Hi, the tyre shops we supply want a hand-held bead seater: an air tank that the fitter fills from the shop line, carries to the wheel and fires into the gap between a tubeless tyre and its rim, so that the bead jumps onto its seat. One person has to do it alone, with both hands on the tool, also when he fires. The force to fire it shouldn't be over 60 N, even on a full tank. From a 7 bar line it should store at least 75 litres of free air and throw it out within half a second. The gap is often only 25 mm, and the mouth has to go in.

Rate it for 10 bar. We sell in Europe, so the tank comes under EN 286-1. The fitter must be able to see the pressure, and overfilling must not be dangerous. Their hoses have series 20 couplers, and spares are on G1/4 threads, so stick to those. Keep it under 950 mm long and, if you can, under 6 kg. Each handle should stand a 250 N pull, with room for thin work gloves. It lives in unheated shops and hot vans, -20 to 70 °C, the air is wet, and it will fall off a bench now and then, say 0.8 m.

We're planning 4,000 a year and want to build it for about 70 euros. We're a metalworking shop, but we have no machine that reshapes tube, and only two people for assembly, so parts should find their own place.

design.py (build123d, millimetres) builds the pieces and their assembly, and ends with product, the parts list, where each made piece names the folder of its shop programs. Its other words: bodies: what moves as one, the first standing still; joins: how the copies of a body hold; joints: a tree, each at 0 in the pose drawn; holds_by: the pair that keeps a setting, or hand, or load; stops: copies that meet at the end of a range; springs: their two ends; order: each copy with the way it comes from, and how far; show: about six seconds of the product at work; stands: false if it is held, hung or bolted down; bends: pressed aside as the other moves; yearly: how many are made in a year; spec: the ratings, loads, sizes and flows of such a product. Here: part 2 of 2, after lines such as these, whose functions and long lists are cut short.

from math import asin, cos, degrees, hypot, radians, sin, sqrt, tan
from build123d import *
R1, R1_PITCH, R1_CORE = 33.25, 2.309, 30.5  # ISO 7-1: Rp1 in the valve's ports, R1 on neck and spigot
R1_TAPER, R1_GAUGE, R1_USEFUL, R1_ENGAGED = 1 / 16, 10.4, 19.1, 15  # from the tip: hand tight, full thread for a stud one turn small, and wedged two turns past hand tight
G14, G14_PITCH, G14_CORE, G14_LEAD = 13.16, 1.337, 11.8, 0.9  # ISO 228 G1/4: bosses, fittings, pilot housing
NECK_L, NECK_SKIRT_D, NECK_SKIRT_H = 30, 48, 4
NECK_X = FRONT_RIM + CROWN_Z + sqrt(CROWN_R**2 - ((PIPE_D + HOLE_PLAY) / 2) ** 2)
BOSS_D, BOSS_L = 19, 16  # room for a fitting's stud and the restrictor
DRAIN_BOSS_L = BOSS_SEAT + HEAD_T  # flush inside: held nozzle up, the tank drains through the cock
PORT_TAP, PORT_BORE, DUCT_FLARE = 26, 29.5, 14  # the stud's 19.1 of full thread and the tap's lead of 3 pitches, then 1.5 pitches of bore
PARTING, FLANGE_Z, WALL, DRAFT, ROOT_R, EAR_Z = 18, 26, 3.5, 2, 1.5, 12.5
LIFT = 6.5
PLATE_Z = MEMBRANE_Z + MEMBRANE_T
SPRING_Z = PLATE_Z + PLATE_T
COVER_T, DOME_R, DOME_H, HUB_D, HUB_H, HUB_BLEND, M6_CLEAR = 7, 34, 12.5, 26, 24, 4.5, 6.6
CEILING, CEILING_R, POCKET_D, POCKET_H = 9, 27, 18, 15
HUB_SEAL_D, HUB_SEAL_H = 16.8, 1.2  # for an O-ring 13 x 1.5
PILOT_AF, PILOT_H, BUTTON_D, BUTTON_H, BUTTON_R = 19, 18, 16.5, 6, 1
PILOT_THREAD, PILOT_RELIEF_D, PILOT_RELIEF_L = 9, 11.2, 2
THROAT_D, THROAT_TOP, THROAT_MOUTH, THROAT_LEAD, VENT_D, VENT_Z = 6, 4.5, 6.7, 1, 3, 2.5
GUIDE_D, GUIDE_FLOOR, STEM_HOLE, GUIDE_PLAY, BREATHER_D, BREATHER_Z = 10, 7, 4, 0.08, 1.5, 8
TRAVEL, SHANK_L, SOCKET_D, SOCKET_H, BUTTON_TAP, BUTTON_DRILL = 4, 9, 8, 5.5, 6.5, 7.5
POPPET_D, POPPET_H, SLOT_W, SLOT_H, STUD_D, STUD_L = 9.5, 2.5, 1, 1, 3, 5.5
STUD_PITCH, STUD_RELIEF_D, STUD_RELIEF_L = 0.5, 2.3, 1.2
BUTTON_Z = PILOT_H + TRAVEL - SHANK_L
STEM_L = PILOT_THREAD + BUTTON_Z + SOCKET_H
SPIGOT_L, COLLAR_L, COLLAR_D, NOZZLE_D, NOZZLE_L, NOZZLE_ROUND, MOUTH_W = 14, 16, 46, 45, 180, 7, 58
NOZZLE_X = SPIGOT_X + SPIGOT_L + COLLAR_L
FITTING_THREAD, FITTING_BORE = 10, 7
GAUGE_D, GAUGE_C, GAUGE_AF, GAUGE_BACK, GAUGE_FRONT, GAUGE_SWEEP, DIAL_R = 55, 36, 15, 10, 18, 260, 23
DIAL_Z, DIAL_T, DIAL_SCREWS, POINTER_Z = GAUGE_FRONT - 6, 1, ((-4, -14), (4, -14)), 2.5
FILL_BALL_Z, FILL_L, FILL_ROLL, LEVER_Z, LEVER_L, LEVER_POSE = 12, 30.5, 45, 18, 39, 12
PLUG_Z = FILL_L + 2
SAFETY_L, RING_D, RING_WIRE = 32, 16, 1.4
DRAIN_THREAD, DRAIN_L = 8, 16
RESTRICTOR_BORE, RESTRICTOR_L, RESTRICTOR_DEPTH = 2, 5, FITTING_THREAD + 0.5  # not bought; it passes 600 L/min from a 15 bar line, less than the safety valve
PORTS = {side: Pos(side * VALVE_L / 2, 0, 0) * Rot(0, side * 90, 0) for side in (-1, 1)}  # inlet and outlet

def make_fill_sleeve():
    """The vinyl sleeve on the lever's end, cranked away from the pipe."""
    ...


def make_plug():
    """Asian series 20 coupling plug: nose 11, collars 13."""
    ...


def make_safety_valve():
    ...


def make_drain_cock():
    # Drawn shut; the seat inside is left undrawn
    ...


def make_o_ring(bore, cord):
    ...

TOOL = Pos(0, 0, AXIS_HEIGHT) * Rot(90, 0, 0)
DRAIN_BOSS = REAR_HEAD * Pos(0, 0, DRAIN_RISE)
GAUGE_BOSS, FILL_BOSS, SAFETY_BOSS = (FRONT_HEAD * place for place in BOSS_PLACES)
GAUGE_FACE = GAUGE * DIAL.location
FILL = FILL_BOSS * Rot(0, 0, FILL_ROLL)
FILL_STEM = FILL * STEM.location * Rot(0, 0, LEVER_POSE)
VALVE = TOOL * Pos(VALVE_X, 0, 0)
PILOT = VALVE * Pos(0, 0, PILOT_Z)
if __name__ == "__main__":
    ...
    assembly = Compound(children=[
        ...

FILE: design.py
        FILL_STEM * Pos(0, 0, LEVER_Z) * make_fill_sleeve(),  # Fill valve sleeve-1
        FILL * Pos(0, 0, PLUG_Z) * make_plug(),  # Coupling plug-1
        DRAIN_BOSS * make_drain_cock(),  # Drain cock-1
        SAFETY_BOSS * make_safety_valve(),  # Safety valve-1

        SAFETY_BOSS * Pos(0, 0, SAFETY_L - 2.5 + (RING_D - RING_WIRE) / 2) * Rot(0, 90, 0) * make_o_ring(RING_D - 2 * RING_WIRE, RING_WIRE),  # Safety valve ring-1
    ])


def at(place, x=0, y=0, z=0):
    return [round(v, 3) for v in (place * Pos(x, y, z)).position]


def way(place, z=1):
    return [round(v, 6) for v in Plane(place).z_dir * z]


def thread(male, d, pitch, start, end, x=0, y=0):
    return {"male": male, "d": d, "pitch": pitch, "from": [x, y, start], "to": [x, y, end]}


def made(folder, material, finish, **more):
    return {"folder": folder, "material": material, "finish": finish, **more}


def bought(name, material, finish, grams, **more):
    return {"bought": name, "material": material, "finish": finish, "grams": grams, **more}


def put(copies, source=None, travel=40):
    return {"put": copies.split(", "), **({"from": source, "travel": travel} if source else {})}


BLACK, ALLOY = "#17181a gloss paint", "aluminium"
GAUGE_UNIT = "pressure gauge 55, 0 to 20 bar, glycerine filled, G1/4 below"
FILL_UNIT = "mini ball valve G1/4, male to female, lever, 15 bar"
SAFETY_UNIT = "safety valve G1/4, 10 bar, 700 L/min or more, with pull ring"
STUD = thread(True, G14, G14_PITCH, 0, -FITTING_THREAD)
SHUT, OPEN = -LEVER_POSE, 90 - LEVER_POSE
AHEAD, ASTERN, ABOVE, BELOW = [1, 0, 0], [-1, 0, 0], way(TOOL), way(TOOL, -1)

product = {
    "name": "Tyre bead seater",
    "yearly": 4000,
    "stands": False,
    "pieces": {
        "Shell": made("shell", "mild steel P265S", BLACK),  # vessel steel, ordered with a certificate, as for the heads
        "Rear head": made("rear_head", "mild steel P265S", BLACK),
        "Front head": made("front_head", "mild steel P265S", BLACK),
        "Neck": made("neck", "mild steel S235", BLACK, threads=[thread(True, R1, R1_PITCH, NECK_L + R1_ENGAGED - R1_USEFUL, NECK_L + R1_ENGAGED)]),
        "Boss": made("boss", "cold-heading steel C10C", BLACK, threads=[thread(False, G14, G14_PITCH, 0, -BOSS_L)]),
        "Drain boss": made("drain_boss", "cold-heading steel C10C", BLACK, threads=[thread(False, G14, G14_PITCH, 0, -DRAIN_BOSS_L)]),
        "Restrictor": made("restrictor", "brass C360", "brass", threads=[thread(True, G14, G14_PITCH, 0, -RESTRICTOR_L)]),
        "Strap handle": made("strap_handle", "mild steel S235", BLACK),
        "Valve body": made("valve_body", "aluminium A380", ALLOY, threads=[
            {"male": False, "d": R1, "pitch": R1_PITCH, "from": at(port), "to": at(port, z=-PORT_TAP)} for port in PORTS.values()]),
        "Valve cover": made("valve_cover", "aluminium A380", ALLOY, threads=[thread(False, G14, G14_PITCH, HUB_H - HUB_SEAL_H, POCKET_H)]),
        "Cover bolt": {"bought": "ISO4017 M6x20", "finish": "stainless steel"},
        "Diaphragm": made("diaphragm", "rubber NBR", "black rubber"),
        "Diaphragm ply": made("diaphragm_ply", "fabric", "#d8d2c0 fabric"),
        "Backing plate": made("backing_plate", "steel DC01", "zinc steel"),
        "Bleed eyelet": bought("tubular rivet 2 x 0.3 x 4, DIN 7340, brass", "brass", "brass", 0.07),
        "Closing spring": made("closing_spring", "stainless steel 304", "stainless steel"),
        "Housing O-ring": {"bought": "ORING 13x1.5", "material": "rubber NBR"},
        "Pilot housing": made("pilot_housing", "brass C360", "nickel", threads=[thread(True, G14, G14_PITCH, -PILOT_RELIEF_L, -PILOT_THREAD)]),
        "Poppet": made("poppet", "brass C360", "brass", threads=[thread(True, STUD_D, STUD_PITCH, STEM_L + STUD_RELIEF_L, STEM_L + STUD_L)]),
        "Poppet O-ring": {"bought": "ORING 3.5x1.5", "material": "rubber NBR"},
        "Button spring": made("button_spring", "stainless steel 304", "stainless steel"),
        "Button": made("button", "brass C360", "nickel", threads=[thread(False, STUD_D, STUD_PITCH, SOCKET_H, SOCKET_H + BUTTON_TAP)]),
        "Grip bracket": made("grip_bracket", "mild steel S235", "blackened steel"),  # black zinc: no paint lies under the cover's bolts
        "Grip": made("grip", "PA6-GF30", "#232226 plastic"),
        "Grip washer": {"bought": "ISO7089 M8", "finish": "blackened steel"},
        "Grip bolt": {"bought": "ISO4017 M8x30"},
        "Grip nut": {"bought": "ISO4032 M8"},
        "Spigot": made("spigot", "mild steel S235", BLACK, threads=[thread(True, R1, R1_PITCH, R1_USEFUL - R1_ENGAGED, -R1_ENGAGED)]),
        "Nozzle half": made("nozzle_half", "structural steel S355", BLACK),
        "Gauge stem": bought(GAUGE_UNIT, "brass", "brass", 35, threads=[STUD]),
        "Gauge case": bought(GAUGE_UNIT, "stainless steel 304", "chrome", 75, threads=[thread(False, 2, 0.4, DIAL_Z, DIAL_Z - 4, *place) for place in DIAL_SCREWS]),
        "Gauge dial": bought(GAUGE_UNIT, "aluminium", "#dde3e4 paint", 3),
        "Dial screw": bought(GAUGE_UNIT, "stainless steel 304", "stainless steel", 0.15, threads=[thread(True, 2, 0.4, 0, -3)]),
        "Gauge pointer": bought(GAUGE_UNIT, "aluminium", "black paint", 0.2),
        "Gauge window": bought(GAUGE_UNIT, "PC", "clear", 2),
        "Fill valve body": bought(FILL_UNIT, "brass", "brass", 45, threads=[STUD, thread(False, G14, G14_PITCH, FILL_L, FILL_L - FITTING_THREAD)]),
        "Fill valve ball": bought(FILL_UNIT, "brass", "brass", 7, threads=[thread(True, 5, 0.8, LEVER_Z + 1.5, LEVER_Z + 6.5)]),
        "Fill valve nut": bought(FILL_UNIT, "zinc steel", "zinc steel", 1, threads=[thread(False, 5, 0.8, 0, 4)]),
        "Fill valve lever": bought(FILL_UNIT, "zinc steel", "zinc steel", 2.5),
        "Fill valve sleeve": bought(FILL_UNIT, "PVC", "#e0202c plastic", 4),
        "Coupling plug": bought("air coupling plug, series 20, G1/4 male", "zinc steel", "nickel", 25, threads=[STUD]),
        "Safety valve": bought(SAFETY_UNIT, "brass", "brass", 35, threads=[STUD]),
        "Safety valve ring": bought(SAFETY_UNIT, "stainless steel 304", "stainless steel", 0.6),
        "Drain cock": bought("drain cock G1/4, 8 mm thread, knurled screw, 15 bar", "brass", "brass", 30, threads=[thread(True, G14, G14_PITCH, 0, -DRAIN_THREAD)]),
    },
    "bodies": {
        "frame": ["Shell-1"],
        "disc": ["Diaphragm-1", "Diaphragm ply-1", "Backing plate-1"],  # only the diaphragm's middle lifts; its rim, with the eyelet set in it, stays clamped and guides it
        "button": ["Button-1", "Poppet-1", "Poppet O-ring-1"],
        "lever": ["Fill valve ball-1", "Fill valve lever-1", "Fill valve nut-1", "Fill valve sleeve-1"],
        "pointer": ["Gauge pointer-1"],
    },
    "joins": [  # MIG welds, airtight all round but for the strap's
        ["Rear head-1", "Shell-1", "weld"], ["Front head-1", "Shell-1", "weld"], ["Neck-1", "Front head-1", "weld"], ["Strap handle-1", "Shell-1", "weld"],
        *[[f"Boss-{k}", "Front head-1", "weld"] for k in (1, 2, 3)], ["Drain boss-1", "Rear head-1", "weld"],
        ["Nozzle half-1", "Nozzle half-2", "weld"], *[[f"Nozzle half-{k}", "Spigot-1", "weld"] for k in (1, 2)],
        *[["Diaphragm-1", insert, "overmould"] for insert in ("Backing plate-1", "Diaphragm ply-1")], ["Fill valve sleeve-1", "Fill valve lever-1", "press"], ["Safety valve ring-1", "Safety valve-1", "linked"],
    ],
    "joints": [
        {"name": "fill", "type": "hinge", "on": "frame", "moves": "lever", "at": at(FILL_STEM), "axis": way(FILL_STEM), "range": [SHUT, OPEN], "holds_by": ["Fill valve ball-1", "Fill valve body-1"]},  # the friction is that of the ball's seats, left undrawn
        {"name": "gauge", "type": "hinge", "on": "frame", "moves": "pointer", "at": at(GAUGE_FACE), "axis": way(GAUGE_FACE, -1), "range": [0, GAUGE_SWEEP], "holds_by": "load"},
        {"name": "fire", "type": "slide", "on": "frame", "moves": "button", "at": at(PILOT), "axis": BELOW, "range": [0, TRAVEL]},
        {"name": "lift", "type": "slide", "on": "frame", "moves": "disc", "at": at(VALVE, z=PLATE_Z), "axis": ABOVE, "range": [0, LIFT], "holds_by": "load"},
    ],

    "stops": [
        *[{"joint": "fill", "at": end, "between": ["Fill valve lever-1", "Fill valve body-1"]} for end in (SHUT, OPEN)],
        {"joint": "fire", "at": 0, "between": ["Poppet-1", "Pilot housing-1"]},
        {"joint": "fire", "at": TRAVEL, "between": ["Button-1", "Pilot housing-1"]},
        {"joint": "lift", "at": 0, "between": ["Diaphragm-1", "Valve body-1"]},
        {"joint": "lift", "at": LIFT, "between": ["Backing plate-1", "Valve cover-1"]},
    ],
    "bends": [["Diaphragm-1", "Valve cover-1"], ["Diaphragm ply-1", "Valve cover-1"]],  # the web flexes between the cup and the rim that the cover holds down
    "springs": [
        {"copy": "Closing spring-1", "from": ["disc", at(VALVE, z=SPRING_Z)], "to": ["frame", at(VALVE, z=FLANGE_Z + POCKET_H)]},
        {"copy": "Button spring-1", "from": ["frame", at(PILOT, z=GUIDE_FLOOR)], "to": ["button", at(PILOT, z=BUTTON_Z + SOCKET_H)]},
    ],
    "order": [
        put("Shell-1"), put("Strap handle-1", ABOVE),
        {"group": "front end", "steps": [put("Front head-1"), put("Neck-1", AHEAD), *[put(f"Boss-{k + 1}", way(place)) for k, place in enumerate((GAUGE_BOSS, FILL_BOSS, SAFETY_BOSS))]]},  # then the bosses are tapped
        {"group": "rear end", "steps": [put("Rear head-1"), put("Drain boss-1", ASTERN)]},  # tapped too
        put("@front end", AHEAD), put("@rear end", ASTERN),  # then the tank is water tested at 15 bar, dried and coated
        {"group": "disc", "steps": [put("Backing plate-1"), put("Diaphragm ply-1", BELOW), put("Diaphragm-1", BELOW), put("Bleed eyelet-1", BELOW)]},  # the rubber is moulded on, not put on
        {"group": "poppet", "steps": [put("Poppet-1"), put("Poppet O-ring-1", ABOVE)]},
        {"group": "pilot", "steps": [put("Pilot housing-1"), put("Housing O-ring-1", BELOW), put("@poppet", BELOW), put("Button spring-1", ABOVE), put("Button-1", ABOVE)]},  # the O-ring greased, the button with thread lock
        {"group": "valve", "steps": [
            put("Valve body-1"), put("@disc", ABOVE), put("Closing spring-1", ABOVE), put("Valve cover-1", ABOVE), put("Grip bracket-1", ABOVE),
            put("Cover bolt-1, Cover bolt-2, Cover bolt-3, Cover bolt-4", ABOVE), put("@pilot", ABOVE)]},  # the bolts with thread lock, to 5 N m; then the valve is leak tested
        put("@valve", AHEAD),  # both taper threads take sealant, are wrenched 1.5 turns past hand tight and then on until they face as drawn
        put("Safety valve-1, Safety valve ring-1", way(SAFETY_BOSS), 15),  # the fittings with anaerobic sealant
        put("Gauge stem-1, Gauge case-1, Gauge dial-1, Dial screw-1, Dial screw-2, Gauge pointer-1, Gauge window-1", way(GAUGE_BOSS), 15),
        put("Drain cock-1", ASTERN, 15), put("Restrictor-1", way(FILL_BOSS)),  # the restrictor with thread lock
        put("Fill valve body-1, Fill valve ball-1, Fill valve lever-1, Fill valve nut-1, Fill valve sleeve-1", way(FILL_BOSS), 15), put("Coupling plug-1", way(FILL_BOSS), 15),
        {"group": "nozzle", "steps": [put("Spigot-1"), put("Nozzle half-1", ABOVE), put("Nozzle half-2", BELOW)]},
        put("@nozzle", AHEAD),
        put("Grip-1", ABOVE), put("Grip washer-1, Grip washer-2", ABOVE), put("Grip bolt-1, Grip bolt-2", ABOVE, 70), put("Grip nut-1, Grip nut-2", BELOW),  # with thread lock, to 3 N m, which keeps the nylon under the washers below 15 MPa
    ],
    "show": [
        {"move": {"fill": OPEN}, "seconds": 0.8}, {"move": {"gauge": GAUGE_SWEEP * 8 / 20}, "seconds": 1.8}, {"move": {"fill": SHUT}, "seconds": 0.8},
        {"move": {"fire": TRAVEL}, "seconds": 0.5}, {"move": {"lift": LIFT}, "seconds": 0.3}, {"move": {"gauge": 0}, "seconds": 0.6}, {"move": {"fire": 0, "lift": 0}, "seconds": 0.8},
    ],

    "spec": {
        "grams": 7200, "size": [879, None, None], "use": "held, workshop", "celsius": [-20, 70], "drop_mm": 800,
        "mates": [["Fill valve body-1", "G1/4"]],
        "work": [{"drive": "fire", "by": "finger", "out": "fire", "travel": TRAVEL, "newtons": 34}],  # besides its spring, the thumb moves only the poppet, against 10 bar and the O-ring's friction; the tank's air lifts the disc
        "loads": [
            *[{"in": copy, "bar": 10} for copy in ("Shell-1", "Rear head-1", "Front head-1", "Valve body-1", "Valve cover-1")],
            {"on": "Strap handle-1", "newtons": 250, "way": ABOVE}, {"on": "Grip-1", "newtons": 250, "way": ABOVE}, {"on": "Grip-1", "newtons": 400, "way": AHEAD},  # the last holds the recoil
        ],
        "flows": [
            {"of": "air", "bar": 10, "in": at(FILL, z=PLUG_Z + 28), "out": at(FILL, z=-FITTING_THREAD / 2), "open": {"fill": OPEN}, "shut": {"fill": SHUT}, "bore": 6},
            {"of": "air", "bar": 10, "in": at(FILL, z=-FITTING_THREAD / 2), "out": at(FILL, z=-BOSS_L - 5), "open": {"fill": OPEN}},  # the restrictor
            {"of": "air", "bar": 10, "in": at(TOOL, NECK_X + 10), "out": at(TOOL, NOZZLE_X + NOZZLE_L - 5), "open": {"lift": LIFT}, "shut": {"lift": 0}, "bore": 25},  # the ring gap over the seat gives 547 mm2
            {"of": "air", "bar": 10, "in": at(TOOL, NECK_X + 10), "out": at(VALVE, -15, 0, FLANGE_Z + 4), "open": {"lift": 0}},  # the bleed
            {"of": "air", "bar": 10, "in": at(VALVE, -15, 0, FLANGE_Z + 4), "out": at(PILOT, 0, PILOT_AF / 2 - 1, VENT_Z), "open": {"fire": TRAVEL}, "shut": {"fire": 0}},
        ],
    },
}
